We make fibre laser sources and hand-held laser welders and sell them through dealers to small sheet-metal shops.
Those shops now ask for a six-axis laser welding robot cell: arm, welding head, pedestal, fixture table and teach pendant. Our source, chiller and control cabinet stand beside it.

1. Volume: 200 cells a year.
2. It welds with our 1000 W source, through a QBH fibre plug cooled with 2 l/min of water. The flange carries 6 kg, head included.
3. Our controller is tuned for axis speeds of 160, 160, 169, 301, 342 and 708 °/s, base to flange. The focus must return to a taught point within 0.1 mm.
4. The table is about 1 m square and 750 to 850 mm high, for clamps that need 25 mm holes on a 100 mm grid. With the head upright, the focus reaches a field 600 wide by 400 deep in its middle, on parts up to 150 mm high.
5. Apart from the gas nozzle, nothing comes within 80 mm of the weld.
6. While teaching, the operator sees the seam on a screen at the cell. Camera C-mount, monitor VESA 75.
7. Spatter must be kept off the protective glass, which is changed without opening the optics.
8. The supply bundle is 22 mm thick and its fibre plug stays on. It may be flexed to a radius of 200 mm and fixed at 75 mm.
9. On loss of power the arm holds its pose.
10. Dealers install with a 250 kg crane.
11. Works cost, without source, chiller and cabinet: 15,000 euros. Patterns and moulds: 60,000 euros in all.
12. We are a machining and fabrication shop. Our largest mill travels 800 by 450 mm.

The designer's answer:

**What the table asks of the arm**

1. The farthest corner of the field is the worst case. I put the table's middle 1,140 mm in front of J1 and 25 mm aside, so that corner lies √(325² + 1,340²) = 1,379 mm from J1. The focus is 247 mm below the flange and the flange 100 mm below the wrist. On a 150 mm part the wrist therefore stands 427 mm above the shoulder.

2. The upper arm is 560 mm long and the forearm 700 mm, set 120 mm above J3. From J2 they span 560 + √(700² + 120²) = 1,270 mm. With the head pointing outward the corner needs 1,175 mm. A 600 mm forearm would give 1,172 mm and miss it. With the head turned sideways it needs 1,269 mm. The flange is then tipped back past square to the forearm, where the cell holds J6 to ±10°, or the fibre bundle would draw taut. On tall parts the far corner is therefore welded with the head pointing outward.

3. The head stands beside the wrist, its beam 104 mm from the flange axis. In line under the flange, its 460 mm of optics and plug would put the focus about 560 mm down. The focus would then reach only about 1,210 mm from J1 on a tall part. The price is wrist freedom: the cell limits J5 to 5° above straight and, with the flange down, J6 to ±90°.

**Torque, axis by axis**

4. J2 carries most with the arm stretched level. With estimated masses: 9.81 × (13 × 0.28 + 18 × 0.6 + 2.5 × 0.6 + 9 × 1.0 + 6 × 1.4) = 327 N m. A size 40 cycloidal reducer is rated at 412 N m, 1,029 N m peak. Its 1.5 kW motor gives 4.8 × 121 = 581 N m before losses, so the reducer sets the limit. J1 uses the same pair, which saves a part type.

5. J3 needs 9.81 × (18 × 0.05 + 9 × 0.45 + 6 × 0.84) = 98 N m. A size 20 unit is rated at 167 N m.

6. For the wrist I take the 6 kg on the beam, level with the flange.
   - J4 and J5: 6 × 9.81 × 0.144 = 8.5 N m, against 39 and 16 N m rated.
   - J6: 6 × 9.81 × 0.104 = 6.1 N m, against 11 N m.

7. Strain wave units serve J4 to J6, for little play in little space. J4's is hollow and driven by a 35/56 spur pair, so the wrist leads pass through its middle. The pair's 0.12 mm of play, at a 28 mm pitch radius, is divided by 50. At the focus, 347 mm below J4, it leaves 0.03 mm.

8. The J5 and J6 motors lie back in the wrist housing and drive by belts. Motors on the joints would widen the wrist beside the head. J6's drive goes on through the J5 trunnion and a pair of mitre gears.

9. Every motor has a brake, to hold its axis when power fails.

**Leads over J1, fibre over everything**

10. A hollow J1 reducer would take the leads up the middle, but it costs more. J1 turns ±170°, which a rotary energy chain in the base can follow. It bends at 61 mm, 7.6 times the thickest lead. A conduit then carries the leads for J3 to J6 up the outside of the arm.

11. The fibre bundle cannot go through the arm: it is 22 mm thick and J4's cable tube has a 17 mm bore. A mast on the elbow carries it overhead instead. It is clamped at the head, along a 76 mm bow on the mast, and at the pedestal. The bow is split, so the bundle is laid in with its plug on.

**Keeping the optics clear and clean**

12. A 75 mm collimating lens and a 150 mm focusing lens leave 92 mm between the lowest screw heads and the weld. A 100 mm focusing lens would leave about 42 mm.

13. A camera on the head's outside would see the seam at a slant. I let it look down the beam by way of a dichroic and a fold mirror, so that the focus stays in its view at any height.

14. The protective window sits in a drawer held by two screws. Below it an air sheet 24 mm wide sweeps across a 20 mm opening.

**A pedestal that fits the mill**

15. A welded pedestal with a 590 mm top is too wide to face within 450 mm of travel. The top disc therefore stays loose. Only the robot's seat, 350 by 376 mm, is sunk into it, in one set-up with its holes. Eight M16 bolts hold the disc to the column's flange, on epoxy grout that takes up the weld's distortion.

16. J2's peak torque alone, over the diagonal of the 480 mm anchor square, puts 1,029 / (0.48 × √2) = 1.5 kN on one anchor. The arm's thrust at shoulder height can about double that. Whether an M16 anchor holds it depends on the shop's floor, so anchor type and least concrete must be laid down before release.

**Making it at 200 a year**

- *Six sand castings.* Base in grey iron, turret in ductile iron. Upper arm, elbow housing, forearm tube and wrist housing are in A356-T6, since J2 has to lift them. Billets would waste metal and mill time; die-casting tools would use up the tooling money. The shapes get 1.5° of draft and, as a rule, 3 mm of stock on machined faces.
- *Cut plate and sawn tube.* Pedestal, table, flat covers and motor plates. Edges that a hand meets are chamfered or tumbled.
- *Turned and milled.* Wrist shafts in C45, caps and head pieces in 6061.
- *Moulded.* Chain liner in HDPE, elbow and wrist covers in ABS. Steel sleeves carry the cover screws' load.
- *Printed.* The bundle guide and its cap, in PA12.
- *Bought.* Motors, reducers, bearings, belts, mitre gears, optics, camera, monitor, pendant, connectors.

**Order of assembly and service**

1. Weld the pedestal; machine the disc and bolt it on.
2. Bolt the J1 reducer and motor and the J2 reducer to the turret. Lay liner, chain and leads in the base, then join the two from below. Bolt the base to the pedestal on its two locating pins.
3. Add the J2 motor, upper arm and elbow.
4. Build the wrist on the forearm and bolt it to J4.
5. Zero each joint with a two-pin gauge. For transport the folded arm is lifted off the pedestal by its eye bolt.
6. Add head, mast and monitor, lay in the bundle, level the table. Set the cell limits in the controller before the arm is driven at all with head and bundle on, since these limits also keep the mast off the pedestal, the fibre plug off the wrist and the bundle from drawing taut.

In service, the belts are tensioned by sliding the motor plates. Stop pins bend in a crash and are renewed.

**Check against the brief**

1. Volume: not shown. The mill hours for 200 cells a year have to be worked out.
2. 6 kg: met on estimated masses, with J2 at 327 of 412 N m. QBH plug: met, its receiver is drawn. Weld at 1000 W: to be tested. Water: to be tested, since 2 l/min through 3 mm fittings runs at 4.7 m/s.
3. Speeds: to be tested. J5 and J6 need 5,700 and 5,900 rpm, which the motor supplier must confirm. Repeatability: to be tested.
4. Table: met, 1,000 mm square and 780 mm high on levelling feet, with 25 mm holes on a 100 mm grid. Field: met with the head pointing outward; at the far corner on tall parts it cannot be turned sideways.
5. Clear space: met, 92 mm.
6. View of the seam: C-mount camera and VESA 75 monitor are drawn; whether the picture is clear enough to teach by needs a trial.
7. Glass change: **missed**. The lens above is bare while the drawer is out. A fixed second window must cover it, which isn't in the model yet. Keeping spatter off: to be tested.
8. Fixed bend: met, 76 mm. Flexed bend: **missed**. With the wrist raised 25° or more I estimate 140 to 190 mm in front, and about 150 mm at the pedestal clip. Keeping the wrist lower cures only the first. The bundle's run must be changed before release, until a trial shows at least 200 mm in every allowed pose; the model still has the run that misses.
9. Holding the pose: to be tested. Every axis has a brake; J2's must hold 327 / 121 = 2.7 N m at the motor.
10. Lifts: met by estimate. Arm 143 kg, pedestal 190 to 200 kg, table 140 kg, each lifted alone.
11. Cost: not costed, neither the 15,000 euros a cell nor the 60,000 for patterns and moulds; both must be priced before release. The plain J1 reducer, the shared J1 and J2 drives and the sand castings serve it.
12. Mill travel: met by the loose disc, and by the upper arm at about 770 of 800 mm; the table's and floor plate's holes are drilled off the mill.

Other weak spots: arm and head can strike the table within the axes' full ranges, and only the cell limits set at installation keep them off it; their values are still to be worked out. Only 1.5 mm of wall parts the turret's cable fittings from the J1 reducer's room; the fittings' seats must be raised above that room, on cast bosses. The reducers' bolt circles must be checked against the supplier's drawings before patterns are made.

design.py (build123d, millimetres) builds the pieces and their assembly, and ends with product, the parts list, where each made piece names the folder of its shop programs. Its other words: bodies: what moves as one, the first standing still; joins: how the copies of a body hold; joints: a tree, each at 0 in the pose drawn; couples: gears, screws, belts and cables; cables: drawn only; order: each copy with the way it comes from, and how far; show: about six seconds of the product at work; stands: false if it is held, hung or bolted down; mounted: what a wall, door or bench holds; yearly: how many are made in a year; spec: the ratings, loads, sizes and flows of such a product; drives: what moves each axis; tools: tool points with their payload. Part 1 of 5:

FILE: design.py
"""Six-axis laser welding cell: arm on its pedestal, welding head, fibre mast, fixture table and teach pendant."""

import math
from bisect import bisect
from collections import namedtuple
from functools import cache
from itertools import accumulate

from build123d import *


# ---------------------------------------------------------------- Axes
# Each link has x to the robot's left, y to its rear and z up, unless its section says otherwise.
SHOULDER_REACH, SHOULDER_HEIGHT = 180, 400  # J2 from J1 and from the base's underside
UPPER_ARM, ELBOW_RISE, FOREARM, WRIST_DROP = 560, 120, 700, 100
SWING, LEAN = -8, 55
J1_RANGE, J2_RANGE, J3_RANGE = (-170, 170), (-90, 155), (-150, 85)  # from home: upper arm upright, forearm level

X, Y, Z = Vector(1, 0, 0), Vector(0, 1, 0), Vector(0, 0, 1)
SLIP = 0.04  # clearance of a pilot, off the shaft
LEAD = 0.5  # lead-in chamfer
EDGE_BREAK = 0.5  # on the cut edges that a hand meets
RAMP_L, RAMP_ANGLE = 2.5, 20  # lead-in where a seal passes
RAMP = RAMP_L * math.tan(math.radians(RAMP_ANGLE))
STOCK, DRAFT = 3, 1.5  # on castings
SLOPE = math.tan(math.radians(DRAFT))
POINT = 0.3  # height of a 118 degree drill point, in diameters
PITCH = {3: 0.5, 4: 0.7, 5: 0.8, 6: 1, 8: 1.25, 10: 1.5, 12: 1.75, 14: 2, 16: 2, 25: 1.5, 26: 1, 30: 1, 31: 1, 36: 1.5}
TAP_DRILL = {3: 2.5, 4: 3.3, 5: 4.2, 6: 5, 8: 6.8, 10: 8.5, 12: 10.2, 14: 12, 16: 14, 25: 23.5, 26: 25, 30: 29, 31: 30.1, 36: 34.5}
CLEAR = {3: 3.4, 4: 4.5, 5: 5.5, 6: 6.6, 8: 9, 10: 11, 12: 13.5, 14: 15.5, 16: 18}
CAP_HEAD = {3: 5.5, 4: 7, 5: 8.5, 6: 10, 8: 13, 10: 16, 12: 18, 14: 21, 16: 24}  # ISO 4762
COUNTERBORE = {3: 6.5, 4: 7.5, 5: 10, 6: 11, 8: 15, 10: 18, 12: 20, 14: 24, 16: 32}
WASHER = {6: (6.4, 12, 1.6), 10: (10.5, 20, 2), 14: (15, 28, 2.5), 16: (17, 30, 3)}  # ISO 7089: bore, outside, thickness
LIMITER = {3: (5, 7, 0.8), 4: (6.5, 8.5, 1)}  # flanged sleeves, which carry a screw's load through a plastic cover: body, flange, its thickness
LIMITER_KNURL = 0.2  # over the moulded hole; it holds the sleeve in when the cover is off

# kind: thru, sunk thru (its mouth chamfered), blind, tap, tap thru, tap bored (in a hole that is there), ream, ream thru, ream flat (to its bottom),
# flat (counterbore), seat (bored, with a lead-in), seal seat (with a ramp for an O-ring), room (milled clear)
Hole = namedtuple("Hole", "at way d depth kind")
# A turned piece along z from 0: (diameter, length) steps of its outside and of its bore.
Round = namedtuple("Round", "outside inside lead", defaults=((), LEAD))
# A milled slot in a face, which is a place whose z axis looks out of the metal.
Slot = namedtuple("Slot", "outline face depth")
SLOT_PLAY, SLOT_RUN = 0.02, 1  # across a dowel, and along the slot


def on(at, way, across=None):
    """The place at a point whose z axis looks along way."""
    way = Vector(way)
    return Plane(Vector(at), x_dir=Vector(across or (Y if abs(way.X) > 0.9 else X)), z_dir=way).location


def under(face, z):
    """The place z above a face, looking back the other way."""
    return face * on(Z * z, -Z)


def polar(r, angle):
    return r * math.cos(math.radians(angle)), r * math.sin(math.radians(angle))


def ring(pcd, count, start=0):
    return [polar(pcd / 2, start + 360 * k / count) for k in range(count)]


def grid(width, height, u=0, v=0):
    return [(u + a * width / 2, v + b * height / 2) for a, b in ((-1, -1), (1, -1), (1, 1), (-1, 1))]


def oblong(width, height, radius, u=0, v=0):
    """An outline: (u, v, corner radius), anticlockwise."""
    return [(*corner, radius) for corner in grid(width, height, u, v)]


def holes(face, d, depth, kind, spots=((0, 0),), below=0):
    """Holes into a face, which is a place whose z axis looks out of the metal."""
    plane = Plane(face)
    return [Hole(plane.from_local_coords((u, v, -below)), -plane.z_dir, d, depth, kind) for u, v in spots]


def dowel_slot(face, d, depth):
    """It lies along the face's x axis, which points at the other dowel or the pilot: the dowel clocks the piece, and their distance is free."""
    width = d + SLOT_PLAY
    return Slot(oblong(width + SLOT_RUN, width, width / 2), face, depth)


def length_of(turning):
    return sum(length for _, length in turning.outside)


def about_x(centre, r, angle):
    """On a barrel that lies along x, looking out."""
    out = Vector(0, *polar(1, angle))
    return on(centre + out * r, out)


def about_z(centre, r, angle):
    """On an upright drum, looking out."""
    out = Vector(*polar(1, angle))
    return on(centre + out * r, out)


# Each joint has a reamed hole on either side of its seam. At home, with the flange down, the two lie in line and take a two-pin gauge, which sets the encoder's zero
ZERO_D, ZERO_DEEP, ZERO_SPAN = 4, 6, 20


def zero_hole(place, wall=0):
    """With a wall, it goes through."""
    return holes(place, ZERO_D, (wall or ZERO_DEEP) + 1, "ream thru" if wall else "ream flat", below=-1)


# J1, J2 and J3 each have a stop pin, which lugs meet past both ends of the range. Its sleeve takes a slow overrun; in a crash the pin bends, and is renewed
BUFFER_D, BUFFER_H, BUFFER_STUD, BUFFER_STUD_L, BUFFER_SEAT, OVERTRAVEL = 22, 20, 16, 24, 24, 2


def buffer_holes(place, stock, through=False):
    return holes(place, BUFFER_SEAT, stock, "flat", below=-stock) + holes(place, BUFFER_STUD, BUFFER_STUD_L + 4, "tap thru" if through else "tap")


def stop_flank(limits, pin_r):
    """The angle from the link's root to the flank of each lug, when the pin stands opposite the middle of the range."""
    return 180 - (limits[1] - limits[0]) / 2 - OVERTRAVEL - math.degrees(math.asin(BUFFER_D / 2 / pin_r))


# ---------------------------------------------------------------- Bought drives, z along the shaft
Servo = namedtuple("Servo", "flange plate pilot pilot_h pcd screw shaft shaft_l body stator brake encoder cap seal plug plug_l")
SERVO_130 = Servo(130, 12, 110, 5, 145, 8, 22, 55, 122, 130, 52, 40, 84, 114, 30, 42)
SERVO_80 = Servo(80, 8, 70, 3, 90, 6, 19, 35, 78, 88, 50, 27, 72, 73, 16, 12)
SERVO_60 = Servo(60, 7, 50, 3, 70, 4, 14, 30, 60, 70, 36, 22, 54, 0, 14, 10)
SERVO_40 = Servo(40, 5, 30, 2.5, 46, 4, 8, 18, 39, 48, 28, 18, 37, 0, 10, 6)
SHAFT_FLAT, ANGLE_PLUG_L = 0.5, 38  # the largest motors have angled plugs
SEAL_CORD, SEAL_GROOVE_W, SEAL_GROOVE_H = 2, 2.7, 1.55
PILOT_RING = {160: 155, 124: 118, 96: 91}  # the bore of the O-ring on each pilot, which is stretched 1 to 2.5 % in its groove

# Cycloidal units: z = 0 at the output face, the motor above. Their bolt circles and steps are to be checked against the supplier's drawing
# The nose is the case's step on the output side, beside which the heads of its screws stand.
# Three O-rings close each grease room: round the output's bore inside its bolts, on the case's pilot, and under the motor, whose threads are blind.
Cycloid = namedtuple("Cycloid", "flange pilot nose length front seat pcd screw count output out_pcd out_screw seal hub hub_from motor_at wall servo")
RV_40 = Cycloid(190, 160, 160, 76, 30, 54, 175, 8, 16, 128, 84, 14, 48, 34, 20, 98, 19, SERVO_130)
RV_20 = Cycloid(145, 124, 121, 65, 24, 44, 134, 6, 16, 100, 64, 10, 40, 28, 54, 112, 22, SERVO_80)
OUTPUT_PROUD, OUTPUT_PILOT, OUTPUT_SCREWS, OUTPUT_THREAD, DRAW_SCREW, PILOT_SEAL_AT = 5, 3, 6, 22, 6, 6
MOTOR_THREAD = {8: 10, 6: 14}  # depth, in iron and in aluminium

# Hollow strain wave unit of J4, z as above; its mounting sizes are typical, not one supplier's
HOLLOW_D, HOLLOW_PCD, HOLLOW_RING, HOLLOW_FRONT, HOLLOW_SEAT, HOLLOW_L, HOLLOW_PILOT = 132, 120, 12, 20, 30, 50, 96
HOLLOW_SHAFT, HOLLOW_BORE, HOLLOW_SHAFT_END, HOLLOW_SCREWS = 38, 29, 72, 8
# Flat strain wave units of J5 and J6, z as above; likewise typical
WAVE_FLANGE, WAVE_BODY, WAVE_PCD, WAVE_SEAT, WAVE_L, WAVE_RECESS, WAVE_RECESS_H = 78, 58, 70, 22, 28, 50, 2
WAVE_OUTPUT, WAVE_OUT_PCD, WAVE_PROUD, WAVE_PILOT = 44, 32, 3, 2
WAVE_GENERATOR, WAVE_FROM, WAVE_WEB, WAVE_TO = 42, 10, 4, 24
WAVE_CASE_SPOTS, WAVE_SPARE_SPOTS, WAVE_OUT_SPOTS = ring(WAVE_PCD, 6, 30), ring(WAVE_PCD, 2), ring(WAVE_OUT_PCD, 8)
# Sealed ball bearings: bore, outside, width, inner ring's outside.
BEARING_688, BEARING_696, BEARING_6805 = (8, 16, 5, 10.6), (6, 15, 5, 8.9), (25, 37, 7, 28.8)
SEAT_688, SEAT_696, SEAT_6805 = 15.99, 14.99, 37.01  # 16 M6, 15 M6, 37 H6
PILOT_BEARING_AT, PILOT_BEARING_TO = 0.2, 5.2  # the 696 in the bore of J5's output, which carries the inner end of its shaft
PULLEY_TEETH, PULLEY_D, PULLEY_W, PULLEY_RIM, BELT_W, BELT_T = 24, 22.2, 10, 26, 6, 1.2  # HTD 3M
MITRE_TEETH, MITRE_BACK, MITRE_HUB, MITRE_FACE, MITRE_SCREW_AT = 25, 23, 20, 5, 19  # module 1

# ---------------------------------------------------------------- Table
TABLE_AT, TABLE, TABLE_T, TABLE_H = (-25, -1140), 1000, 15.88, 780
TABLE_OUTLINE = oblong(TABLE, TABLE, 3)
FIXTURE_D, FIXTURE_SINK, FIXTURE_PITCH, FIXTURE_ROWS = 25, 27, 100, 10
FIXTURE_SPOTS = [((i - (FIXTURE_ROWS - 1) / 2) * FIXTURE_PITCH, (j - (FIXTURE_ROWS - 1) / 2) * FIXTURE_PITCH) for i in range(FIXTURE_ROWS) for j in range(FIXTURE_ROWS)]
LEG_SPOTS, LEG_D, LEG_WALL, LEG_SCREW, LEG_SINK = grid(800, 800), 66.675, 3, 10, 22.6
FOOT_D, FOOT_H, FOOT_STEM, FOOT_TOP, COLLAR_AT, NUT_16 = 88, 18, 16, 110, 52, 14.8
LEG_CAP = Round([(60.4, 12), (66.6, 6)], lead=1)
LEG_COLLAR = Round([(88, 28), (60.4, 10)], lead=1)
COLLAR_ROUND = 8
LEG_FROM = COLLAR_AT + LEG_COLLAR.outside[0][1]
LEG_L = TABLE_H - TABLE_T - LEG_CAP.outside[1][1] - LEG_FROM
LEG_CAP_HOLES = holes(on((0, 0, length_of(LEG_CAP)), Z), LEG_SCREW, length_of(LEG_CAP), "tap thru")
LEG_COLLAR_HOLES = holes(on((0, 0, 0), -Z), FOOT_STEM, length_of(LEG_COLLAR), "tap thru")
PENDANT_AT, PENDANT_H = (290, -1632), 56

# ---------------------------------------------------------------- Pedestal
PEDESTAL_H, FLOOR_PLATE, FLOOR_T, DISC_D, DISC_T, DISC_PLATE = 450, 600, 19.05, 590, 30, 31.75
COLUMN_D, COLUMN_WALL, RIB_W, RIB_T = 273.05, 9.525, 140, 25.4  # NPS 10 pipe
# The disc is machined on its own, and the robot's seat is sunk into it in one set-up, since the mill has not the travel to face it all
DISC_SEAT, DISC_TOOLING = oblong(350, 376, 20, 0, 13), [(100, -235), (-100, -235), (-235, 0), (-100, 235)]
# It is bolted from below to a flange on the column, on a film of epoxy grout that takes up what the weld has warped
FLANGE_D, FLANGE_BORE, FLANGE_PCD, RIB_GAP = 400, 240, 336, 2
FLANGE_BOLTS = ring(FLANGE_PCD, 4, 30) + ring(FLANGE_PCD, 4, 60)
COLUMN_L = PEDESTAL_H - DISC_T - 2 * FLOOR_T
LUG_L, LUG_W, LUG_T, LUG_AT, LUG_ANGLE, LUG_CLIP_AT, LUG_LEAN = 200, 40, 6.35, 365, 135, 184, 35  # it holds the fibre bundle off the disc
VENT_D = 100
ANCHOR_D, ANCHOR_SPOTS, SPARE_SPOTS = 18, grid(480, 480), [(-170, -130), (-170, -45)]
NAME_PLATE, NAME_PLATE_AT = (80, 52, 0.91), (182, -132)
BASE_BOLTS, BASE_DOWELS = grid(290, 290), [(155, 60), (-155, -60)]  # a round dowel and a diamond pin
DOWEL_D, DOWEL_L, DOWEL_PROUD, DIAMOND_SHANK = 12, 30, 12, 8
DISC_TOP = on(Z * DISC_T, Z)
DISC_HOLES = [*holes(DISC_TOP, 16, DISC_T, "tap thru", BASE_BOLTS + FLANGE_BOLTS), *holes(DISC_TOP, DOWEL_D, DISC_T, "ream thru", BASE_DOWELS[:1]), *holes(DISC_TOP, DIAMOND_SHANK, DISC_T, "ream thru", BASE_DOWELS[1:])]
DISC_TOOLING_HOLES = holes(on(Z * DISC_PLATE, Z), CLEAR[6], DISC_PLATE, "thru", DISC_TOOLING)  # they hold it on the mill

# ---------------------------------------------------------------- Base: z = 0 at its underside
FOOT, FOOT_T, FOOT_R, DRUM_R, DRUM_H, BASE_WALL = 340, 24, 24, 140, 184, 11
BOX_W, BOX_BACK, BOX_H, BOX_EDGE, SEAT_MARGIN = 210, 190, 165, 8, 2  # the turret's lug passes 5 above the box as cast
DECK, BOSS_R, J1_OUTPUT, BOSS_T = 26, 72, 164, 22  # cable trough and reducer seat
# The leads cross J1 in a rotary energy chain, which lies in a plastic liner and rolls up in a bend of 61, 7.6 times the thickest lead
# Its links have stops, so that the upper run carries itself. A felt ring closes the gap under the turret.
LINER_T, LINER_RADII, LINER_H, LINER_STEP, LINER_CORNER, LINER_DRAFT = 2.5, (78, 121.5), 148, 8, 7.5, 1.1
LINER, LINER_MOUTH = Rot(0, 0, 22) * on(Z * (DECK + LINER_H), -Z, -X), oblong(80, 104, 16, 0, 78)
CHAIN_D, CHAIN_LANE, CHAIN_AXIS, CHAIN_FIXED, CHAIN_MOVING, CHAIN_BEND = 34, 99.5, 18, 225, 235, 322  # its ends and its bend, in degrees with J1 at home
CHAIN_END_L, CHAIN_END_T, CHAIN_SCREWS = 32, 3, [(3, -15.5), (3, -26.5)]
CHAIN_FOOT = Rot(0, 0, CHAIN_FIXED) * Pos(CHAIN_LANE, 0, DECK)
FELT = 269, 257, 3.5  # outside, bore, free height
REAR_FACE, SIDE_FACE = on((0, BOX_BACK, 93), Y), on((BOX_W / 2, 140, 93), X)
PLATE_T, TAPPED_PLATE_T = 3.04, 4.76
CONNECTOR_PLATE, CONNECTOR_WINDOW, CONNECTOR_SCREWS = oblong(180, 124, 8), oblong(164, 92, 10), grid(164, 108)
# Panel housings of size 16B for power and 10B for signals, so that neither takes the other's plug: place, cut-out, screws, flange
Socket = namedtuple("Socket", "at window screws flange")
POWER_SOCKET, SIGNAL_SOCKET = Socket((-46, 0), (36, 86), grid(32, 103), (43.5, 113)), Socket((22, 0), (36, 66), grid(32, 83), (43.5, 93))
SOCKETS, SOCKET_BACK, LEVER_W = (POWER_SOCKET, SIGNAL_SOCKET), 12, 57  # housings and hoods are as wide as their locking levers, and 11 stays between them
PENDANT_SOCKET_AT, DRAIN_AT = (67, -4), (67, 30)
SIDE_COVER, SIDE_WINDOW, SIDE_SCREWS = oblong(72, 124, 12), oblong(52, 90, 7), grid(50, 106)
BOARD, BOARD_SCREWS, BOARD_STANDOFF, BOARD_PLUG_AT = (46, 84, 1.6), grid(38, 76), 8, (0, 35)
CELLS_AT, CELL_PEGS = [(-9.2, -5.5), (9.2, -5.5)], [(-6, -23.25), (6, 23.25)]  # Keystone 2460 holders
J1_PIN_R, PIN_BOSS = 158, oblong(40, 46, 6, 0, 161)
J1_PIN, J1_DRAIN = on((0, J1_PIN_R, BOX_H), Z), on(Z * (J1_OUTPUT - BOSS_T), -Z)
DRAIN_THREAD, DRAIN_D, DRAIN_H = 10, 10, 22
EARTH_AT, EARTH_LUG_L, EARTH_LUG_T, LOCK_WASHER_T = (-78, 166), 24, 0.8, 0.7
JACK_SPOTS = [(155, -60), (-155, 60)]  # M8 jacking threads, which lift the base off its dowels
BASE_UNDER, BASE_TOP = on((0, 0, 0), -Z), on((0, 0, DRUM_H), Z)
BASE_HOLES = [
    *holes(on((0, 0, FOOT_T + 2), Z), COUNTERBORE[16], 4, "flat", BASE_BOLTS),
    *holes(BASE_UNDER, CLEAR[16], FOOT_T - 2, "thru", BASE_BOLTS),
    *holes(BASE_UNDER, DOWEL_D, DOWEL_PROUD + 2, "ream", [(u, -v) for u, v in BASE_DOWELS]),
    *holes(on((0, 0, J1_OUTPUT + OUTPUT_PILOT), Z), RV_40.output, OUTPUT_PILOT, "seat"),
    *holes(on((0, 0, J1_OUTPUT), Z), CLEAR[RV_40.out_screw], BOSS_T + STOCK, "thru", ring(RV_40.out_pcd, OUTPUT_SCREWS)),
    *holes(on((0, 0, J1_OUTPUT - BOSS_T - STOCK), -Z), COUNTERBORE[RV_40.out_screw], STOCK, "flat", ring(RV_40.out_pcd, OUTPUT_SCREWS)),
    *holes(on(Z * FOOT_T, Z), 8, FOOT_T, "tap thru", JACK_SPOTS),
    *holes(CHAIN_FOOT * on(-Z * (BASE_WALL + 1), -Z), 4, BASE_WALL + 1, "tap thru", [(u, -v) for u, v in CHAIN_SCREWS]),
    *holes(J1_DRAIN, 2 * DRAIN_THREAD, STOCK, "flat", below=-STOCK),
    *holes(J1_DRAIN, DRAIN_THREAD, BOSS_T, "tap thru"),
    *buffer_holes(J1_PIN, STOCK, through=True),
    *holes(on((*EARTH_AT, BOX_H + STOCK), Z), 14, STOCK, "flat"),
    *holes(on((*EARTH_AT, BOX_H), Z), 6, BASE_WALL + 1, "tap thru"),
    *holes(REAR_FACE, 5, BASE_WALL + 1, "tap thru", CONNECTOR_SCREWS),
    *holes(SIDE_FACE, 5, BASE_WALL + 1, "tap thru", SIDE_SCREWS)]
J1_ZERO_AT = DRUM_H - 8
BASE_ZERO = zero_hole(about_z(Z * J1_ZERO_AT, DRUM_R - 4, 180), BASE_WALL)

# ---------------------------------------------------------------- Turret: z = 0 at its underside
TURRET_AT = DRUM_H + 3
SHOULDER = Vector(0, -SHOULDER_REACH, SHOULDER_HEIGHT - TURRET_AT)
J1_SEAT, J1_MOTOR = (J1_OUTPUT - TURRET_AT + h for h in (RV_40.seat, RV_40.motor_at))
TURRET_PROFILE = [(0, -8), (138, -8), (140, 24, 6), (112, 36, 14), (103, 60, 14), (88, J1_MOTOR + 6), (0, J1_MOTOR + 6)]
BARREL_R, BARREL_FROM, BARREL_TO, SHROUD_WALL = 107, -50, 82, 9  # the shroud ends 8 short of the motor's power plug
J2_OUTPUT = BARREL_FROM - RV_40.seat
J2_MOTOR = J2_OUTPUT + RV_40.motor_at
NECK_ROWS = [(12, -132, -70, -60, 66, 5, 0), (40, -152, -76, -52, 68, 5, 0), (80, -192, -80, -47, 72, 5, 0), (125, -232, -84, -46, 78, 5, 0), (150, -240, -90, -46, 80, 5, 0)]
NECK_POCKET, NECK_POCKET_X = oblong(140, 62, 14, -182, 63), (-34, 50)
J1_MOTOR_FACE, J2_MOTOR_FACE = oblong(184, 162, 0, 0, 12), 176
STOP_LUG = oblong(28, 34, 4, -154, 3)  # y, z
STOP_LUG_W, STOP_TIE = 20, oblong(40, 18, 3, -140, 11.5)
FITTINGS_R = 115  # of the conduit elbow and the lead gland, whose spot faces leave a wall to the reducer's room
ARM_PLUG_AT, PLUG_SEAT, PLUG_ROOM, LEAD_HOLE_AT = polar(FITTINGS_R, 200), 27, 42, polar(FITTINGS_R, 155)
PLUG_THREAD, CHAIN_HEAD = 16, Rot(0, 0, CHAIN_MOVING) * on(X * CHAIN_LANE, -Z)
TURRET_TOOLING_AT = [polar(122, 30), polar(122, 110)]  # they hold the casting on the mill and are plugged
J2_PIN_R, J2_ZERO_AT = 123, BARREL_FROM + 10
J2_PIN = on(SHOULDER + (-45, *polar(J2_PIN_R, sum(J2_RANGE) / 2 - 90)), -X)
EYE_ANGLE, EYE_THREAD, EYE_STUD_L = 70, 12, 20.5  # eye bolt DIN 580 M12, over the folded arm's centre of mass
EYE_SEAT = about_x(SHOULDER - X * 16, BARREL_R - 2, EYE_ANGLE)
J2_PIN_HOLES = buffer_holes(J2_PIN, 5)
EYE_HOLES = holes(EYE_SEAT, 32, 4, "flat", below=-4) + holes(EYE_SEAT, EYE_THREAD, 24, "tap")


def cycloid_seat(unit, flange_face, motor_face):
    """The pilots and threads that carry a cycloidal unit's case on one side of a wall, and its motor on the other."""
    deep = unit.length - unit.seat + 2
    return [*holes(flange_face, unit.pilot, deep, "seal seat"),
            *holes(flange_face, unit.screw, 2 * unit.screw + 2, "tap", ring(unit.pcd, unit.count, 180 / unit.count)),
            *holes(motor_face, unit.servo.pilot, unit.servo.pilot_h + 1, "seat"),
            *holes(motor_face, unit.servo.screw, MOTOR_THREAD[unit.servo.screw], "tap", ring(unit.servo.pcd, 4, 45))]


TURRET_HOLES = [
    *holes(on((0, 0, 0), -Z), RV_40.flange + 2, J1_SEAT, "room"),
    *cycloid_seat(RV_40, on((0, 0, J1_SEAT), -Z), on((0, 0, J1_MOTOR), Z)),
    *holes(on(SHOULDER + X * (J2_MOTOR + STOCK + 1), X), J2_MOTOR_FACE, STOCK + 1, "room"),
    *cycloid_seat(RV_40, on(SHOULDER + X * BARREL_FROM, -X), on(SHOULDER + X * J2_MOTOR, X)),
    *holes(on(Z * (PLUG_SEAT + PLUG_ROOM), Z), 35, PLUG_ROOM, "flat", [ARM_PLUG_AT, LEAD_HOLE_AT]),
    *holes(on(Z * PLUG_SEAT, Z), 25, PLUG_THREAD, "tap thru", [ARM_PLUG_AT, LEAD_HOLE_AT]),
    *holes(on((0, 0, 0), -Z), 26, PLUG_SEAT - PLUG_THREAD, "flat", [(u, -v) for u, v in (ARM_PLUG_AT, LEAD_HOLE_AT)]),  # no thread is left bare under the fittings
    *holes(CHAIN_HEAD, 4, 9, "tap", [(u, -v) for u, v in CHAIN_SCREWS]),
    *holes(on(Z * (PLUG_SEAT + PLUG_ROOM), Z), 16, PLUG_ROOM, "flat", TURRET_TOOLING_AT),
    *holes(on(Z * PLUG_SEAT, Z), 8, PLUG_SEAT, "tap thru", TURRET_TOOLING_AT)]


def grease_ways(places, depth):
    """An M8 port at each place, drilled on into the grease room."""
    return [h for place in places for h in holes(place, 8, 20, "tap", below=-9) + holes(place, TAP_DRILL[8], depth + 9, "thru", below=-9)]


# Grease goes in on the motor's side of each cycloidal unit, through it, and out at the middle of its output: by the base's drain tube, or by the plug under a hub's cover
J1_PORT, J2_PORT = about_z(Z * (J1_MOTOR - 12), 96, 0), about_x(SHOULDER + X * (J2_MOTOR - 12), BARREL_R - 1, 210)
J1_PORT_SEAT = holes(J1_PORT, 12, 9, "flat", below=-9)  # a spot face in the sloping wall
TURRET_GREASE_HOLES = grease_ways([J1_PORT], 46) + grease_ways([J2_PORT], 56)
TURRET_ZEROS = zero_hole(about_z(Z * (J1_ZERO_AT + ZERO_SPAN - TURRET_AT), DRUM_R - 1, 180)) + zero_hole(about_x(SHOULDER + X * J2_ZERO_AT, BARREL_R - 1, 180))

# ---------------------------------------------------------------- Upper arm: x from J2 to J3, y to the rear, z to the robot's right
ARM_PARTING = 114
ARM_ROWS = [(x, -half, half, z0, z1, 6, ARM_PARTING) for x, half, z0, z1 in
            [(15, 101, 76, 157), (70, 92, 78, 157), (150, 66, 83, 155), (230, 55, 85, 152), (400, 52, 85, 149), (480, 59, 82, 147), (548, 73, 78, 145)]]
ARM_ROOM_ROWS = [(x, -half, half, z0, z1, 5, ARM_PARTING) for x, half, z0, z1 in
                 [(106, 68, 90, 147), (150, 56, 92, 146), (230, 46, 94, 143), (400, 43, 94, 140), (478, 49, 91, 138)]]
Hub = namedtuple("Hub", "at r inner outer output skirt skirt_to pocket floor cover pcd edge unit")
LOWER_HUB = Hub(0, 109, -BARREL_FROM + 2, 160, -J2_OUTPUT, 196, 86, 150, 126, 178, 165, 24, RV_40)
UPPER_HUB = Hub(UPPER_ARM, 82, 72, 148, 92, 148, 77, 120, 112, 148, 136, 7, RV_20)
ARM_LUG, ARM_LUG_Z = oblong(30, 20, 6, -111, 0), (72, 100)
# The stop lugs on either side of the arm's root: hub, the root's direction, the flanks' angle from it, and how far they reach out and toward the pin
J3_PIN_R, J3_ZERO_AT, ARM_STOP_W = 104, -60, 26
ARM_STOPS = [(LOWER_HUB, 0, stop_flank(J2_RANGE, J2_PIN_R), 132, 55), (UPPER_HUB, 180, stop_flank(J3_RANGE, J3_PIN_R), 113, 73)]
CORE_HOLES, CORE_HOLE_D, CORE_SEATS = (215, 400), 40, (151, 147.5)
HOLDER_SEATS = [(160, 12, 153), (340, 12, 148)]


def hub_holes(hub):
    unit, inner = hub.unit, on((hub.at, 0, hub.inner), -Z)
    spots, step = ring(unit.out_pcd, OUTPUT_SCREWS), hub.output - OUTPUT_PILOT
    return [*holes(inner, hub.skirt, hub.skirt_to - hub.inner, "room"),
            *holes(inner, unit.pilot + 4, step - hub.skirt_to, "room", below=hub.skirt_to - hub.inner),
            *holes(inner, unit.output, OUTPUT_PILOT, "seat", below=step - hub.inner),
            *holes(on((hub.at, 0, hub.floor + STOCK), Z), WASHER[unit.out_screw][1] + 2, STOCK, "flat", spots),
            *holes(on((hub.at, 0, hub.floor), Z), CLEAR[unit.out_screw], hub.floor - hub.output, "thru", spots),
            *holes(on((hub.at, 0, hub.floor + STOCK), Z), 8, hub.floor + STOCK - hub.output, "tap thru"),
            *holes(on((hub.at, 0, hub.outer), Z), 5, 12, "tap", ring(hub.pcd, 4, 45))]


ARM_HOLES = [*hub_holes(LOWER_HUB), *hub_holes(UPPER_HUB),
             *(h for at in HOLDER_SEATS for h in holes(on(at, Z), 24, 5, "flat", below=-5) + holes(on(at, Z), 8, 11, "tap thru")),
             *(h for at in zip(CORE_HOLES, (0, 0), CORE_SEATS) for h in holes(on(at, Z), CORE_HOLE_D + 7, 3, "room", below=-3) + holes(on(at, Z), CORE_HOLE_D + 1, 10, "room"))]
ARM_ZEROS = zero_hole(about_z(Z * (ZERO_SPAN - J2_ZERO_AT), LOWER_HUB.r - 1.5, -90)) + zero_hole(about_z(Vector(UPPER_ARM, 0, ZERO_SPAN - J3_ZERO_AT), UPPER_HUB.r - 0.5, 90))
ARM_TOOLING_HOLES = holes(on(Z * 82, -Z), CLEAR[6], 16, "thru", [(x, 0) for x in CORE_HOLES])  # they hold the casting on the mill

# ---------------------------------------------------------------- Elbow: the origin on J3
J3_OUTPUT = -UPPER_HUB.output
J3_SIDE, J3_SEAT, J3_MOTOR = (J3_OUTPUT + h for h in (RV_20.front, RV_20.seat, RV_20.motor_at))
J3_BARREL_R, J3_BARREL_TO, J3_POCKET = 80, 26, 116
ELBOW_FRONT, ELBOW_BACK, ELBOW_TOP, ELBOW_SIDE, ELBOW_MID = -130, 10, 210, 84, 8
J4_OUTPUT, J4_MOTOR = ELBOW_FRONT - HOLLOW_SEAT, -74
CHIN_ROWS = [(-69, -106, -10, -44, 40, 6, 0), (-30, -112, 10, -50, 54, 6, 0), (20, -117, 16, -56, 72, 6, 0), (65, -120, 8, -58, 82, 6, 0), (105, -118, 0, -56, 76, 6, 0)]
CROWN_ROWS = [(ELBOW_FRONT - 8, 50, 190, -68, 68, 2, 0), (-118, 47, 198, -69, 74, 2.3, 0), (-90, 46, 205, -69, 82, 2.8, 0), (-40, 48, 207, -69, 86, 3.6, 0), (ELBOW_BACK + 8, 56, 208, -68, 84, 5, 0)]
MAST_PAD, MAST_PAD_X = oblong(76, 26, 5, -56, ELBOW_TOP + STOCK - 12), (-40, 56)
GEAR_TEETH, PINION_TEETH, GEAR_MODULE, GEAR_BACKLASH = 56, 35, 1, 0.06
J4_MOTOR_RISE = ELBOW_RISE + GEAR_MODULE * (GEAR_TEETH + PINION_TEETH) / 2
GEARS_AT, GEAR_ROOM = -105, (-111, -85)
J4_GEAR = Round([(GEAR_MODULE * (GEAR_TEETH + 2), 9), (50, 8)], [(HOLLOW_SHAFT, 17)], 0.3)
J4_PINION = Round([(GEAR_MODULE * (PINION_TEETH + 2), 10), (26, 8)], [(SERVO_60.shaft, 18)], 0.3)
TUBE_LIP_SEAL = (21, HOLLOW_BORE, 4)  # bore, outside, width; it turns with the hollow shaft and runs on the cable tube
CABLE_TUBE = Round([(TUBE_LIP_SEAL[0], 75), (26.04, 9), (34.6, 1.9)], [(17, 85.9)], 0.8)  # its collar lies under the J4 motor's flange
MOTOR_ROOM = [(-50, 99, 20), (66, 99, 20), (66, 199, 34), (-50, 199, 24)]  # x, z
# The hollow in the chin, under the J4 gears: (y, z) outlines with their x
# Its six plugs close the holes that let the core sand out. A wall parts it from the gears' room.
CHIN_ROOMS = [([(-98, -46, 8), (-62, -46, 6), (-76, 0, 30), (-76, 30, 4), (-106, 30, 4)], -38, 38),
              ([(-106, 6, 8), (-76, 6, 6), (-62, 48, 20), (-30, 72, 6), (-30, 106, 4), (-68, 106, 4), (-68, 64, 6), (-107, 64, 4)], -42, 56)]
CHIN_PORTS = [(-86, -26, 54, -49), (-98, 52, 76, -55), (-60, 70, 81, -59)]  # y, z, and x of the two seats
COVER_OUTLINE, COVER_DEPTH, COVER_WALL = oblong(138, 120, 40, 0, 0), 58, 3
COVER_FACE = on((ELBOW_MID, ELBOW_BACK, 147), Y)
COVER_SCREWS, LEAD_OUT, LEAD_OUT_D = grid(126, 44), (28, 46, 26), 18  # the J3 leads' hole
HOOD_ROOT = COVER_WALL / 2  # the fillet between hood and flange
HOOD_ROWS = [(1, -57, 50, -57, 55, 6, 0), (24, -56, 46, -52, 54, 6, 0), (COVER_DEPTH, -55, 38, -46, 50, 6, 0)]
ELBOW_PLUG_FACE = on((ELBOW_SIDE, -28, ELBOW_RISE - 6), X)
BRACKET_SCREWS = grid(32, 28, 22, -50)
J3_PIN = on((-64, *polar(J3_PIN_R, 90 - sum(J3_RANGE) / 2)), -X)
J4_FACE = on((0, ELBOW_FRONT, ELBOW_RISE), -Y)
J4_CASE_SPOTS, J4_OUT_SPOTS = ring(HOLLOW_PCD, HOLLOW_SCREWS, 22.5), ring(HOLLOW_PCD, HOLLOW_SCREWS)
ELBOW_HOLES = [
    *holes(on(X * J3_SIDE, -X), RV_20.flange + 2, J3_SEAT - J3_SIDE, "room"),
    *holes(on(X * (J3_MOTOR + STOCK + 1), X), J3_POCKET - 6, STOCK + 1, "room"),
    *cycloid_seat(RV_20, on(X * J3_SEAT, -X), on(X * J3_MOTOR, X)),
    *buffer_holes(J3_PIN, 6, through=True),
    *holes(J4_FACE, HOLLOW_PILOT, HOLLOW_L - HOLLOW_SEAT + 1, "seal seat"),
    *holes(J4_FACE, 5, 11, "tap", J4_CASE_SPOTS),
    *holes(on((0, J4_MOTOR, J4_MOTOR_RISE), Y), SERVO_60.pilot, J4_MOTOR - GEAR_ROOM[1] + 1, "room"),
    *holes(on((0, J4_MOTOR, J4_MOTOR_RISE), Y), SERVO_60.screw, 9, "tap", ring(SERVO_60.pcd, 4, 45)),
    *holes(on((0, J4_MOTOR, ELBOW_RISE), Y), 35, 2, "room"),
    *holes(on((0, GEAR_ROOM[1], ELBOW_RISE), -Y), 26, J4_MOTOR - GEAR_ROOM[1], "room", below=-1),
    *holes(COVER_FACE, 4, 10, "tap", COVER_SCREWS),
    *holes(ELBOW_PLUG_FACE, 36, 6, "flat", below=-6),
    *holes(ELBOW_PLUG_FACE, 25, 24, "tap thru"),
    *holes(on((0, 0, ELBOW_TOP), Z), 6, 14, "tap thru", BRACKET_SCREWS)]
CHIN_PLUGS = [on((x, y, z), X * math.copysign(1, x)) for y, z, *sides in CHIN_PORTS for x in sides]
CHIN_HOLES = [h for place in CHIN_PLUGS for h in holes(place, 8, 44, "tap thru", below=-14)]
J3_PORT = about_x(X * -14, J3_BARREL_R - 1, 30)
# The J4 gears' room is closed in every pose: by an O-ring on the reducer's pilot, a lip seal between its hollow shaft and the cable tube, and the motor's lip seal.
# The cable tube and the motor's flange are set in sealant. Semi-fluid grease goes in at the upper port until it shows at the lower, and the gear dips 9 into it
J4_PORTS = [on((-66, GEARS_AT + 5, ELBOW_RISE + rise), -X) for rise in (-20, 28)]
ELBOW_GREASE_HOLES = grease_ways([J3_PORT], 21) + grease_ways(J4_PORTS, 36)
J4_ZERO_AT = ELBOW_FRONT + 8
ELBOW_ZEROS = zero_hole(about_x(X * J3_ZERO_AT, J3_BARREL_R, 0), 8) + zero_hole(on((0, J4_ZERO_AT, ELBOW_RISE + 76), Z))

# ---------------------------------------------------------------- Forearm tube: z forward from the J4 output
WRIST_BACK = 280
TUBE_L, TUBE_SKIRT, TUBE_SPIGOT, TUBE_SPIGOT_H = FOREARM + J4_OUTPUT - WRIST_BACK, -27, 70, 4
SPIGOT_PLAY, TUBE_SEAM = 0.1, 0.3  # the wrist housing is drawn against the spigot's end, by screws inside the tube
TUBE_FRONT_PCD, TUBE_FLANGE, TUBE_PASSAGE, TUBE_SEAT_D = 46, 10, 32, 57
TUBE_SEAT = TUBE_L - TUBE_FLANGE
TUBE_OUTSIDE = [(71, TUBE_SKIRT - 2 * STOCK), (72, 14, 25), (54, 50, 90), (37, 150, 250), (37, 204, 60), (52, 240, 20), (51, TUBE_L + TUBE_SPIGOT_H + 2 * STOCK)]
TUBE_CORE = [(63, TUBE_SKIRT - STOCK), (63, -STOCK), (49, -STOCK), (49, 20, 20), (43, 55, 60), (29, 150, 200), (29, 206, 60), (41, 238, 20), (41, TUBE_SEAT - STOCK, 5),
             (TUBE_PASSAGE / 2, TUBE_SEAT - STOCK), (TUBE_PASSAGE / 2, TUBE_L + TUBE_SPIGOT_H + STOCK)]
POCKET_W, POCKET_R, POCKET_UNDER, POCKET_TO = 16, 4, 5, 62
TUBE_POCKET = oblong(POCKET_W, POCKET_TO - TUBE_FLANGE, POCKET_R, 0, (TUBE_FLANGE + POCKET_TO) / 2)  # for a screw, seen from outside: across, along the tube
TUBE_FRONT_SPOTS = ring(TUBE_FRONT_PCD, HOLLOW_SCREWS)
# Two dowels clock the wrist housing to the tube, which has J4's zero hole: one in a hole, one in a slot
PIN_D, WRIST_PIN_L, WRIST_PIN_SPOTS = 4, 12, [polar(29, 22.5), polar(29, 157.5)]
TUBE_END = on(Z * (TUBE_L + TUBE_SPIGOT_H), Z)
TUBE_PIN_HOLE = holes(TUBE_END, PIN_D, WRIST_PIN_L / 2 + 1, "ream", WRIST_PIN_SPOTS[:1])
TUBE_SLOT = dowel_slot(TUBE_END * Pos(*WRIST_PIN_SPOTS[1], 0), PIN_D, WRIST_PIN_L / 2 + 1)
TUBE_HOLES = [*holes(on((0, 0, 0), -Z), CLEAR[5], TUBE_FLANGE + 1, "thru", J4_OUT_SPOTS), *holes(TUBE_END, CLEAR[5], TUBE_SPIGOT_H + TUBE_FLANGE + 1, "thru", TUBE_FRONT_SPOTS),
              *zero_hole(about_z(Z * (J4_OUTPUT - J4_ZERO_AT + ZERO_SPAN), TUBE_OUTSIDE[0][0], 90), 7)]

# ---------------------------------------------------------------- Wrist housing: the origin at the wrist centre
WRIST_HALF, NOSE_R, WRIST_HIGH, FORK_GAP, FORK_DEEP, WRIST_FLANGE_R = 50, 45, 41, 29, 60, 52
NOSE_TAPER = 5
J5_OUTPUT = 24
J5_SEAT, J5_REAR = J5_OUTPUT + WAVE_SEAT, J5_OUTPUT + WAVE_L
J5_MOTOR_AT, J6_MOTOR_AT, BELT_AT = 90, 174, 63  # belts 252-3M and 420-3M; 39 stays free behind the J5 motor's plugs, for a finger and the leads' bends
WRIST_WINDOW, WRIST_ROOM, WRIST_ROOM_HALF, WRIST_PASSAGE = oblong(150, 48, 8, 143, 0), oblong(170, 66, 10, 151, 0), 38, 48
PASSAGE_TO = 252  # from here to the flange it is as narrow as the tube's
MOTOR_PLATE, MOTOR_PLATE_SCREWS, TENSION = oblong(46, 71, 4), grid(28, 58), 4
SIDE_COVER_L, SIDE_COVER_H, SIDE_COVER_HIGH, SIDE_COVER_WALL, WELL_D, WELL_FLOOR = 228, 23, 39, 2.4, 8, 3
WRIST_COVER_SCREWS = [(y, z) for y in (56, 210) for z in (-31.5, 31.5)]


def cheek_holes(side, motor_at):
    face = on((side * WRIST_HALF, 0, 0), X * side)
    return [*holes(face, WAVE_FLANGE + 0.5, WRIST_HALF - J5_SEAT, "room"),
            *holes(face, WAVE_BODY, J5_SEAT - FORK_GAP + 1, "seat", below=WRIST_HALF - J5_SEAT),
            *holes(face, 4, 10, "tap", WAVE_CASE_SPOTS, below=WRIST_HALF - J5_SEAT),
            *holes(face, 4, WRIST_HALF - WRIST_ROOM_HALF + 1, "tap thru", [(motor_at + u, v) for u, v in MOTOR_PLATE_SCREWS]),
            *holes(face, 3, 8, "tap", WRIST_COVER_SCREWS)]


WRIST_HOLES = [*cheek_holes(1, J5_MOTOR_AT), *cheek_holes(-1, J6_MOTOR_AT),
               *holes(on(Y * WRIST_BACK, Y), TUBE_SPIGOT, TUBE_SPIGOT_H, "seat"),
               *holes(on(Y * WRIST_BACK, Y), 5, 13, "tap", TUBE_FRONT_SPOTS, below=TUBE_SPIGOT_H),
               *holes(on(Y * WRIST_BACK, Y), PIN_D, WRIST_PIN_L / 2 + 0.5, "ream", [(u, -v) for u, v in WRIST_PIN_SPOTS], below=TUBE_SPIGOT_H)]
J5_ZERO_AT, J5_ZERO_ANGLE, J6_ZERO_AT, J6_ZERO_ANGLE = 38, 120, 74, 112.5
WRIST_ZERO = zero_hole(about_x(X * J5_ZERO_AT, NOSE_R, J5_ZERO_ANGLE))

# ---------------------------------------------------------------- Wrist body and its drive line, inside
KNUCKLE_HALF, KNUCKLE_R, GEAR_CAVITY, CAVITY_TO = 26, 30, 42, 14.5
J6_DRUM_R, J6_DRUM_FROM, J6_REAR = 42, 57, 64
J6_OUTPUT = J6_REAR + WAVE_L
TRUNNION_SPOTS, BEVEL_BEARING = ring(49, 4, 45), MITRE_BACK + 1
CARTRIDGE = Round([(28 - SLIP, 36), (WAVE_RECESS - SLIP, 6)], [(SEAT_688, 5), (13, 29.9), (SEAT_688, 7.1)], 0.3)
BEARING_SLEEVE = Round([(10, 30)], [(8.1, 30)], 0.2)  # the J6 generator's screw clamps through it and the inner rings; the cartridge's shoulders lie closer together
TRUNNION = Round([(GEAR_CAVITY - SLIP, 2), (56, 5), (28, 5), (25, 7), (23, 11)], [(SEAT_688, 5), (13, 20), (SEAT_688, 5)], 0.3)
CHEEK_FROM = 36
CHEEK = Round([(WAVE_BODY - SLIP, J5_SEAT - CHEEK_FROM), (WAVE_FLANGE, 6)], [(SEAT_6805, 7.5), (33, 8.5)])  # the 6805 floats in it
INPUT_CAP = Round([(WAVE_RECESS - SLIP, WAVE_RECESS_H), (WAVE_FLANGE, 5)], [(SEAT_688, 5.5), (13, 1.5)], 0.3)
SPACER = Round([(10, 4)], [(8.1, 4)], 0.2)
SHAFT_D, SHAFT_TIP = 8, 10
J5_SHAFT = Round([(BEARING_696[0], 13.8), (SHAFT_D, 9.5), (10, 2.5), (SHAFT_D, 17.5)], lead=0.3)
J5_COLLAR_AT = J5_SHAFT.outside[0][1] + J5_SHAFT.outside[1][1]
CROSS_SHAFT = Round([(SHAFT_D, MITRE_BACK - SHAFT_TIP), (10, 1), (SHAFT_D, 44)], lead=0.3)
J6_SHAFT = Round([(SHAFT_D, MITRE_BACK - SHAFT_TIP), (10, 1), (SHAFT_D, 53.5)], lead=0.3)
# Flats at the first and at the second end of each shaft.
J5_FLATS, CROSS_FLATS, J6_FLATS = (J5_COLLAR_AT - 0.1, 9), (12, 9), (12, 10)
J5_SHAFT_HOLES = holes(on((0, 0, 0), -Z), 3, 10, "tap")
END_WASHER = (3.2, 9, 0.8)  # ISO 7093 M3
J6_SHAFT_HOLES = holes(on((0, 0, length_of(J6_SHAFT)), Z), 4, 9, "tap")
J6_CAP_FROM = J6_REAR + 0.5
J6_CAP = Round([(2 * J6_DRUM_R, 21.5)], [(WAVE_FLANGE + 0.4, 5.5), (WAVE_BODY, 16)])
TOOL_D, TOOL_SPOTS, TOOL_PIN_R, TOOL_PIN_ANGLE = 62, ring(56, 8), 26, 22.5  # eight M4 on 56, pilot 62 h6, pin 4 H7
TOOL_PIN = [polar(TOOL_PIN_R, TOOL_PIN_ANGLE)]
TOOL_FLANGE = Round([(TOOL_D - 0.02, WRIST_DROP - J6_OUTPUT + WAVE_PILOT)], [(WAVE_OUTPUT, WAVE_PILOT), (0, WRIST_DROP - J6_OUTPUT)])
TRUNNION_HOLES = holes(on((0, 0, 7), Z), CLEAR[3], 5, "thru", TRUNNION_SPOTS)
CHEEK_HOLES = holes(on((0, 0, length_of(CHEEK)), Z), CLEAR[4], 6, "thru", WAVE_CASE_SPOTS)
INPUT_CAP_HOLES = holes(on((0, 0, length_of(INPUT_CAP)), Z), CLEAR[4], 5, "thru", WAVE_CASE_SPOTS)
J6_CAP_FACE, TOOL_FACE = on((0, 0, length_of(J6_CAP)), Z), on((0, 0, length_of(TOOL_FLANGE)), Z)
CAP_PIN_L = 20  # two dowels pass through spare holes of the reducer and clock the cap, which has J6's zero hole, to the wrist body: one in a hole, one in a slot
J6_CAP_SEAT = on(Z * J6_CAP.inside[0][1], -Z)
J6_CAP_SLOT = dowel_slot(J6_CAP_SEAT * Pos(*WAVE_SPARE_SPOTS[1], 0), PIN_D, 7.5)
J6_CAP_HOLES = [*holes(J6_CAP_FACE, COUNTERBORE[4], 9, "flat", WAVE_CASE_SPOTS), *holes(J6_CAP_FACE, CLEAR[4], 7, "thru", WAVE_CASE_SPOTS, below=9),
                *holes(J6_CAP_SEAT, PIN_D, J6_CAP.inside[1][1], "ream thru", WAVE_SPARE_SPOTS[:1])]

TOOL_HOLES = [*holes(TOOL_FACE, COUNTERBORE[4], 4.5, "flat", WAVE_OUT_SPOTS), *holes(TOOL_FACE, CLEAR[4], 3.5, "thru", WAVE_OUT_SPOTS, below=4.5),
              *holes(TOOL_FACE, 4, length_of(TOOL_FLANGE), "tap thru", TOOL_SPOTS), *holes(TOOL_FACE, 4, 6, "ream", TOOL_PIN)]
J6_CAP_ZERO = zero_hole(about_z(Z * (J6_ZERO_AT - J6_CAP_FROM), J6_DRUM_R, J6_ZERO_ANGLE))
TOOL_ZERO = zero_hole(about_z(Z * (J6_ZERO_AT + ZERO_SPAN - J6_OUTPUT + WAVE_PILOT), TOOL_D / 2, J6_ZERO_ANGLE))
# The mitre gears' cavity is closed by the sealed bearings. Grease goes in at one of its two plugs and out at the other.
KNUCKLE_PORTS = [about_x(X * -6, KNUCKLE_R - 0.2, angle) for angle in (0, 90)]
KNUCKLE_SIDE_HOLES = [*(h for place in KNUCKLE_PORTS for h in holes(place, 6, KNUCKLE_R - GEAR_CAVITY / 2 + 2, "tap thru", below=-1)),
                      *zero_hole(about_x(X * (J5_ZERO_AT - ZERO_SPAN), KNUCKLE_R, J5_ZERO_ANGLE))]
KNUCKLE_HOLES = [
    *holes(on(X * KNUCKLE_HALF, X), WAVE_OUTPUT, WAVE_PILOT, "seat"),
    *holes(on(-X * KNUCKLE_HALF, -X), GEAR_CAVITY, KNUCKLE_HALF + CAVITY_TO, "seat"),
    *holes(on(X * CAVITY_TO, -X), COUNTERBORE[4], 4.5, "flat", WAVE_OUT_SPOTS),
    *holes(on(X * J5_OUTPUT, X), CLEAR[4], 5, "thru", WAVE_OUT_SPOTS),
    *holes(on(X * J5_OUTPUT, X), 12, 5, "flat"),
    *holes(on(-X * KNUCKLE_HALF, -X), 3, 7, "tap", TRUNNION_SPOTS),
    *holes(on(-Z * J6_REAR, -Z), WAVE_RECESS, 4, "seat"),
    *holes(on(-Z * J6_REAR, -Z), 28, 46, "seat", below=4),
    *holes(on(-Z * J6_REAR, -Z), 4, 8, "tap", WAVE_CASE_SPOTS),
    *holes(on(-Z * J6_REAR, -Z), PIN_D, J6_REAR - J6_DRUM_FROM, "ream thru", WAVE_SPARE_SPOTS)]

# ---------------------------------------------------------------- Welding head: the origin on the tool flange
BEAM_AT, HEAD_HALF, HEAD_FRONT, HEAD_BACK, HEAD_BOTTOM, HEAD_SHOULDER, HEAD_TOP, HEAD_CROWN = -104, 35, -136, -50, -106, 82, 100, 21
HEAD_STEP = (34, 52)  # the back stays under the wrist covers as J6 turns
PORT_AT, PORT_D, BEAM_BORE = -26, 20, 25
# Plano-convex lenses of fused silica, their crowns toward the parallel beam between them; each is held by a threaded ring.
COLLIMATION, FOCUS, SILICA, LENS_D, LENS_T, LENS_SEAT, RING_THREAD, RING_H = 75, 150, 1.45, 30, 6, 10, 31, 4


def sag(focal, d):
    """How far a lens's crown stands above its circle of diameter d."""
    radius = (SILICA - 1) * focal
    return radius - math.sqrt(radius ** 2 - d ** 2 / 4)


LENS_FLAT = LENS_SEAT + sag(FOCUS, BEAM_BORE) - LENS_T  # above the body's underside
FOCUS_AT = Vector(0, BEAM_AT, HEAD_BOTTOM + LENS_FLAT - (FOCUS - LENS_T / SILICA))
MOUNT_BACK, MOUNT_BOTTOM, MOUNT_ROOF, MOUNT_WALL, MOUNT_PILOT = 35, -80, 10, 9, 3
MOUNT_SCREWS, GAS_AT = grid(22, 44, 0, -46), (22, -66)
MOUNT_PINS = [(0, -18), (0, -74)]
FEEDER_AT = (-17, -24)  # a spare thread in the bracket's side, for a wire guide
BRANCH_W, BRANCH_OUT, BRANCH_TOP, BRANCH_BOTTOM, CAMERA_AT = 52, -132, 14, -46, -98
# The fold mirror lies in a cover and is pressed into its pocket by an O-ring, which seals it to the branch. The cover's screws tilt it on the ring, 0.9 degrees each way, and so centre the camera's view.
FOLD_D, FOLD_RING, FOLD_CORD, FOLD_GAP, FOLD_POCKET, FOLD_COVER_T = 40, 34, 3, 2.4, 4.5, 7.94
FOLD_COVER, FOLD_SCREWS, FOLD_LINE = oblong(BRANCH_W, BRANCH_W, 3), grid(38, 38), CAMERA_AT + PORT_AT + FOLD_GAP * math.sqrt(2)
MIRROR_FACE = on((0, 0, 0), (-1, 0, -1), Y)  # looks down and toward the camera's port
FOLD_FACE = Pos(CAMERA_AT, BEAM_AT, PORT_AT) * MIRROR_FACE
FOLD_COVER_HOLES = holes(on(Z * FOLD_COVER_T, Z), FOLD_D + 0.1, FOLD_POCKET, "seat") + holes(on(Z * FOLD_COVER_T, Z), CLEAR[3], FOLD_COVER_T, "thru", FOLD_SCREWS)
BRANCH_OUTLINE = [(-HEAD_HALF, BRANCH_BOTTOM, 0), (-HEAD_HALF, BRANCH_TOP, 0), (BRANCH_OUT, BRANCH_TOP, 0), (BRANCH_OUT, FOLD_LINE - BRANCH_OUT, 0), (FOLD_LINE - BRANCH_BOTTOM, BRANCH_BOTTOM, 0)]
BRANCH_SCREWS = grid(42, 40, BEAM_AT, -16)
# The cooling water comes from the bundle, passes the fibre plug, the collimator and the body in turn, and goes back.
# The collimator has two grooves under a jacket, and three notches join them. The jacket's bore is stepped, so that neither O-ring passes a port; the fibre receiver clamps it.
COLLIMATOR_THREAD, JACKET_FROM, JACKET_D, JACKET_L, JACKET_BORES, JACKET_STEP = 10, 16, 44, 56, (36.5, 35), 30
JACKET_RINGS, JACKET_RINGS_AT = (33, 31), (21.5, 53)  # their bores, and their heights on the collimator
WATER_ROOT, WATER_GROOVE_W, WATER_GROOVES = 30, 9, (29.5, 41.5)
COLLIMATOR = Round([(36, COLLIMATOR_THREAD - 2.5), (33.8, 2.5), (JACKET_D, JACKET_FROM - COLLIMATOR_THREAD), (JACKET_BORES[0] - 2 * SLIP, JACKET_STEP - 2), (JACKET_BORES[1] - 2 * SLIP, JACKET_L - JACKET_STEP + 1.9)],
                   [(LENS_D + 0.1, 11.1), (BEAM_BORE, 44.9), (29, 15.9)], 0.3)
COLLIMATOR_GROOVES = [(WATER_ROOT, WATER_GROOVE_W, z) for z in WATER_GROOVES] + [(d - 2 * SEAL_GROOVE_H, SEAL_GROOVE_W, z) for d, z in zip(JACKET_BORES, JACKET_RINGS_AT)]  # root, width, middle
COLLIMATOR_NOTCHES = [h for angle in (60, 180, 300) for h in holes(about_z(Z * sum(WATER_GROOVES) / 2, JACKET_BORES[0] / 2, angle), 6, 1.8, "blind")]
FITTING_THREAD, FITTING_SEAT, FITTING_SINK, HOSE_D, ELBOW_AXIS, ELBOW_LEG = 3, 9, 0.5, 6, 11, 17
JACKET_PORTS = [about_z(Z * (z - JACKET_FROM), JACKET_D / 2 - FITTING_SINK, 0) for z in WATER_GROOVES]
JACKET_HOLES = [h for port in JACKET_PORTS for h in holes(port, FITTING_SEAT, FITTING_SINK, "flat", below=-FITTING_SINK) + holes(port, 5, 4, "tap thru")]
COLLIMATOR_FLAT = COLLIMATOR.inside[0][1]  # the fibre's tip stands 70.9 above it, at the lens's back focus
# The dichroic's seat hangs by its collar on a step in the bore, and a dog-point screw in its wall turns it toward the camera.
MIRROR_T, MITRE_AT, SEAT_D, SEAT_SCREW_AT, DOG_D, DOG_L = 3, 17, 31.9, 61, 3.5, 2.5
SEAT = Round([(SEAT_D, 75), (34.2, 4)], [(BEAM_BORE, 79)], 0.3)
SEAT_FROM = PORT_AT + MIRROR_T * math.sqrt(2) - MITRE_AT
SEAT_HOLES = holes(about_z(Z * SEAT_SCREW_AT, SEAT_D / 2, 0), DOG_D, (SEAT_D - BEAM_BORE) / 2 + 0.5, "thru")
# A mitred tube stands on the bore's floor under the dichroic, whose rim it would catch if the cement let go. A second dog-point screw turns its window toward the camera.
KEEPER_D, KEEPER_WALL, KEEPER_DROP, KEEPER_SCREW_AT = 31.75, 3, 26, 4.5
KEEPER_FROM, KEEPER_MITRE = PORT_AT - KEEPER_DROP, KEEPER_DROP - 0.4
KEEPER_HOLES = holes(about_z(Z * KEEPER_DROP, KEEPER_D / 2, 180), PORT_D, 9, "thru") + holes(about_z(Z * KEEPER_SCREW_AT, KEEPER_D / 2, 0), DOG_D, KEEPER_WALL + 0.5, "thru")
BLOCK, BLOCK_H, DRAWER_W, DRAWER_T, JET_W, JET_H = (48, 62), 40, 42, 6.55, 26, 14
BLOCK_SCREWS, DRAWER_SCREWS, DRAWER_EAR = grid(20, 50), [(-25, 0), (25, 0)], 6
KNIFE_PLATE, KNIFE_T, JET_AT = oblong(68, 66, 4), 4.76, -BLOCK_H + 8
# The air knife: the splash plate closes a plenum in the block's underside and a slit, from which a sheet of air, wider than the plate's opening, sweeps across it.
PLENUM, PLENUM_H, JET_FROM, SLIT, SLIT_H = oblong(5.2, 28, 2.5, -18, 0), 12, -13, oblong(12, 24, 2.5, -13, 0), 0.2
WATER_AT, WATER_PORTS = (25, -60), (-88, -46)
# The bundle is held by rubber-lined clips. The first stands on a stay, let into the body's back, so that no pull reaches the fibre plug
BUNDLE_D, CLIP_R, CLIP_REACH, CLIP_W, CLIP_TAB, CLIP_SQUEEZE = 22, 14.65, 26, 18, 2, 0.6
STAY_W, STAY_T, STAY_FROM, STAY_CLIP_AT, STAY_SCREWS = 16, 6.35, 59, 320, [(-CLIP_REACH, 66), (-CLIP_REACH, 78)]
STAY_TO = STAY_CLIP_AT + CLIP_W / 2
STAY_SHEET = oblong(STAY_W, STAY_TO - STAY_FROM, 4, -CLIP_REACH, (STAY_TO + STAY_FROM) / 2), STAY_T, [(CLEAR[5], STAY_SCREWS), (CLEAR[6], [(-CLIP_REACH, STAY_CLIP_AT)])]
STAY_FACE, STAY_SEAT = on(Y * (BEAM_AT + HEAD_CROWN), -Y), oblong(30, 50, 4, STAY_W / 2 + 0.2 - CLIP_REACH - 15, STAY_FROM - 0.2 + 25)
HEAD_SIDE, HEAD_UNDER = on(X * HEAD_HALF, X), on((0, BEAM_AT, HEAD_BOTTOM), -Z)
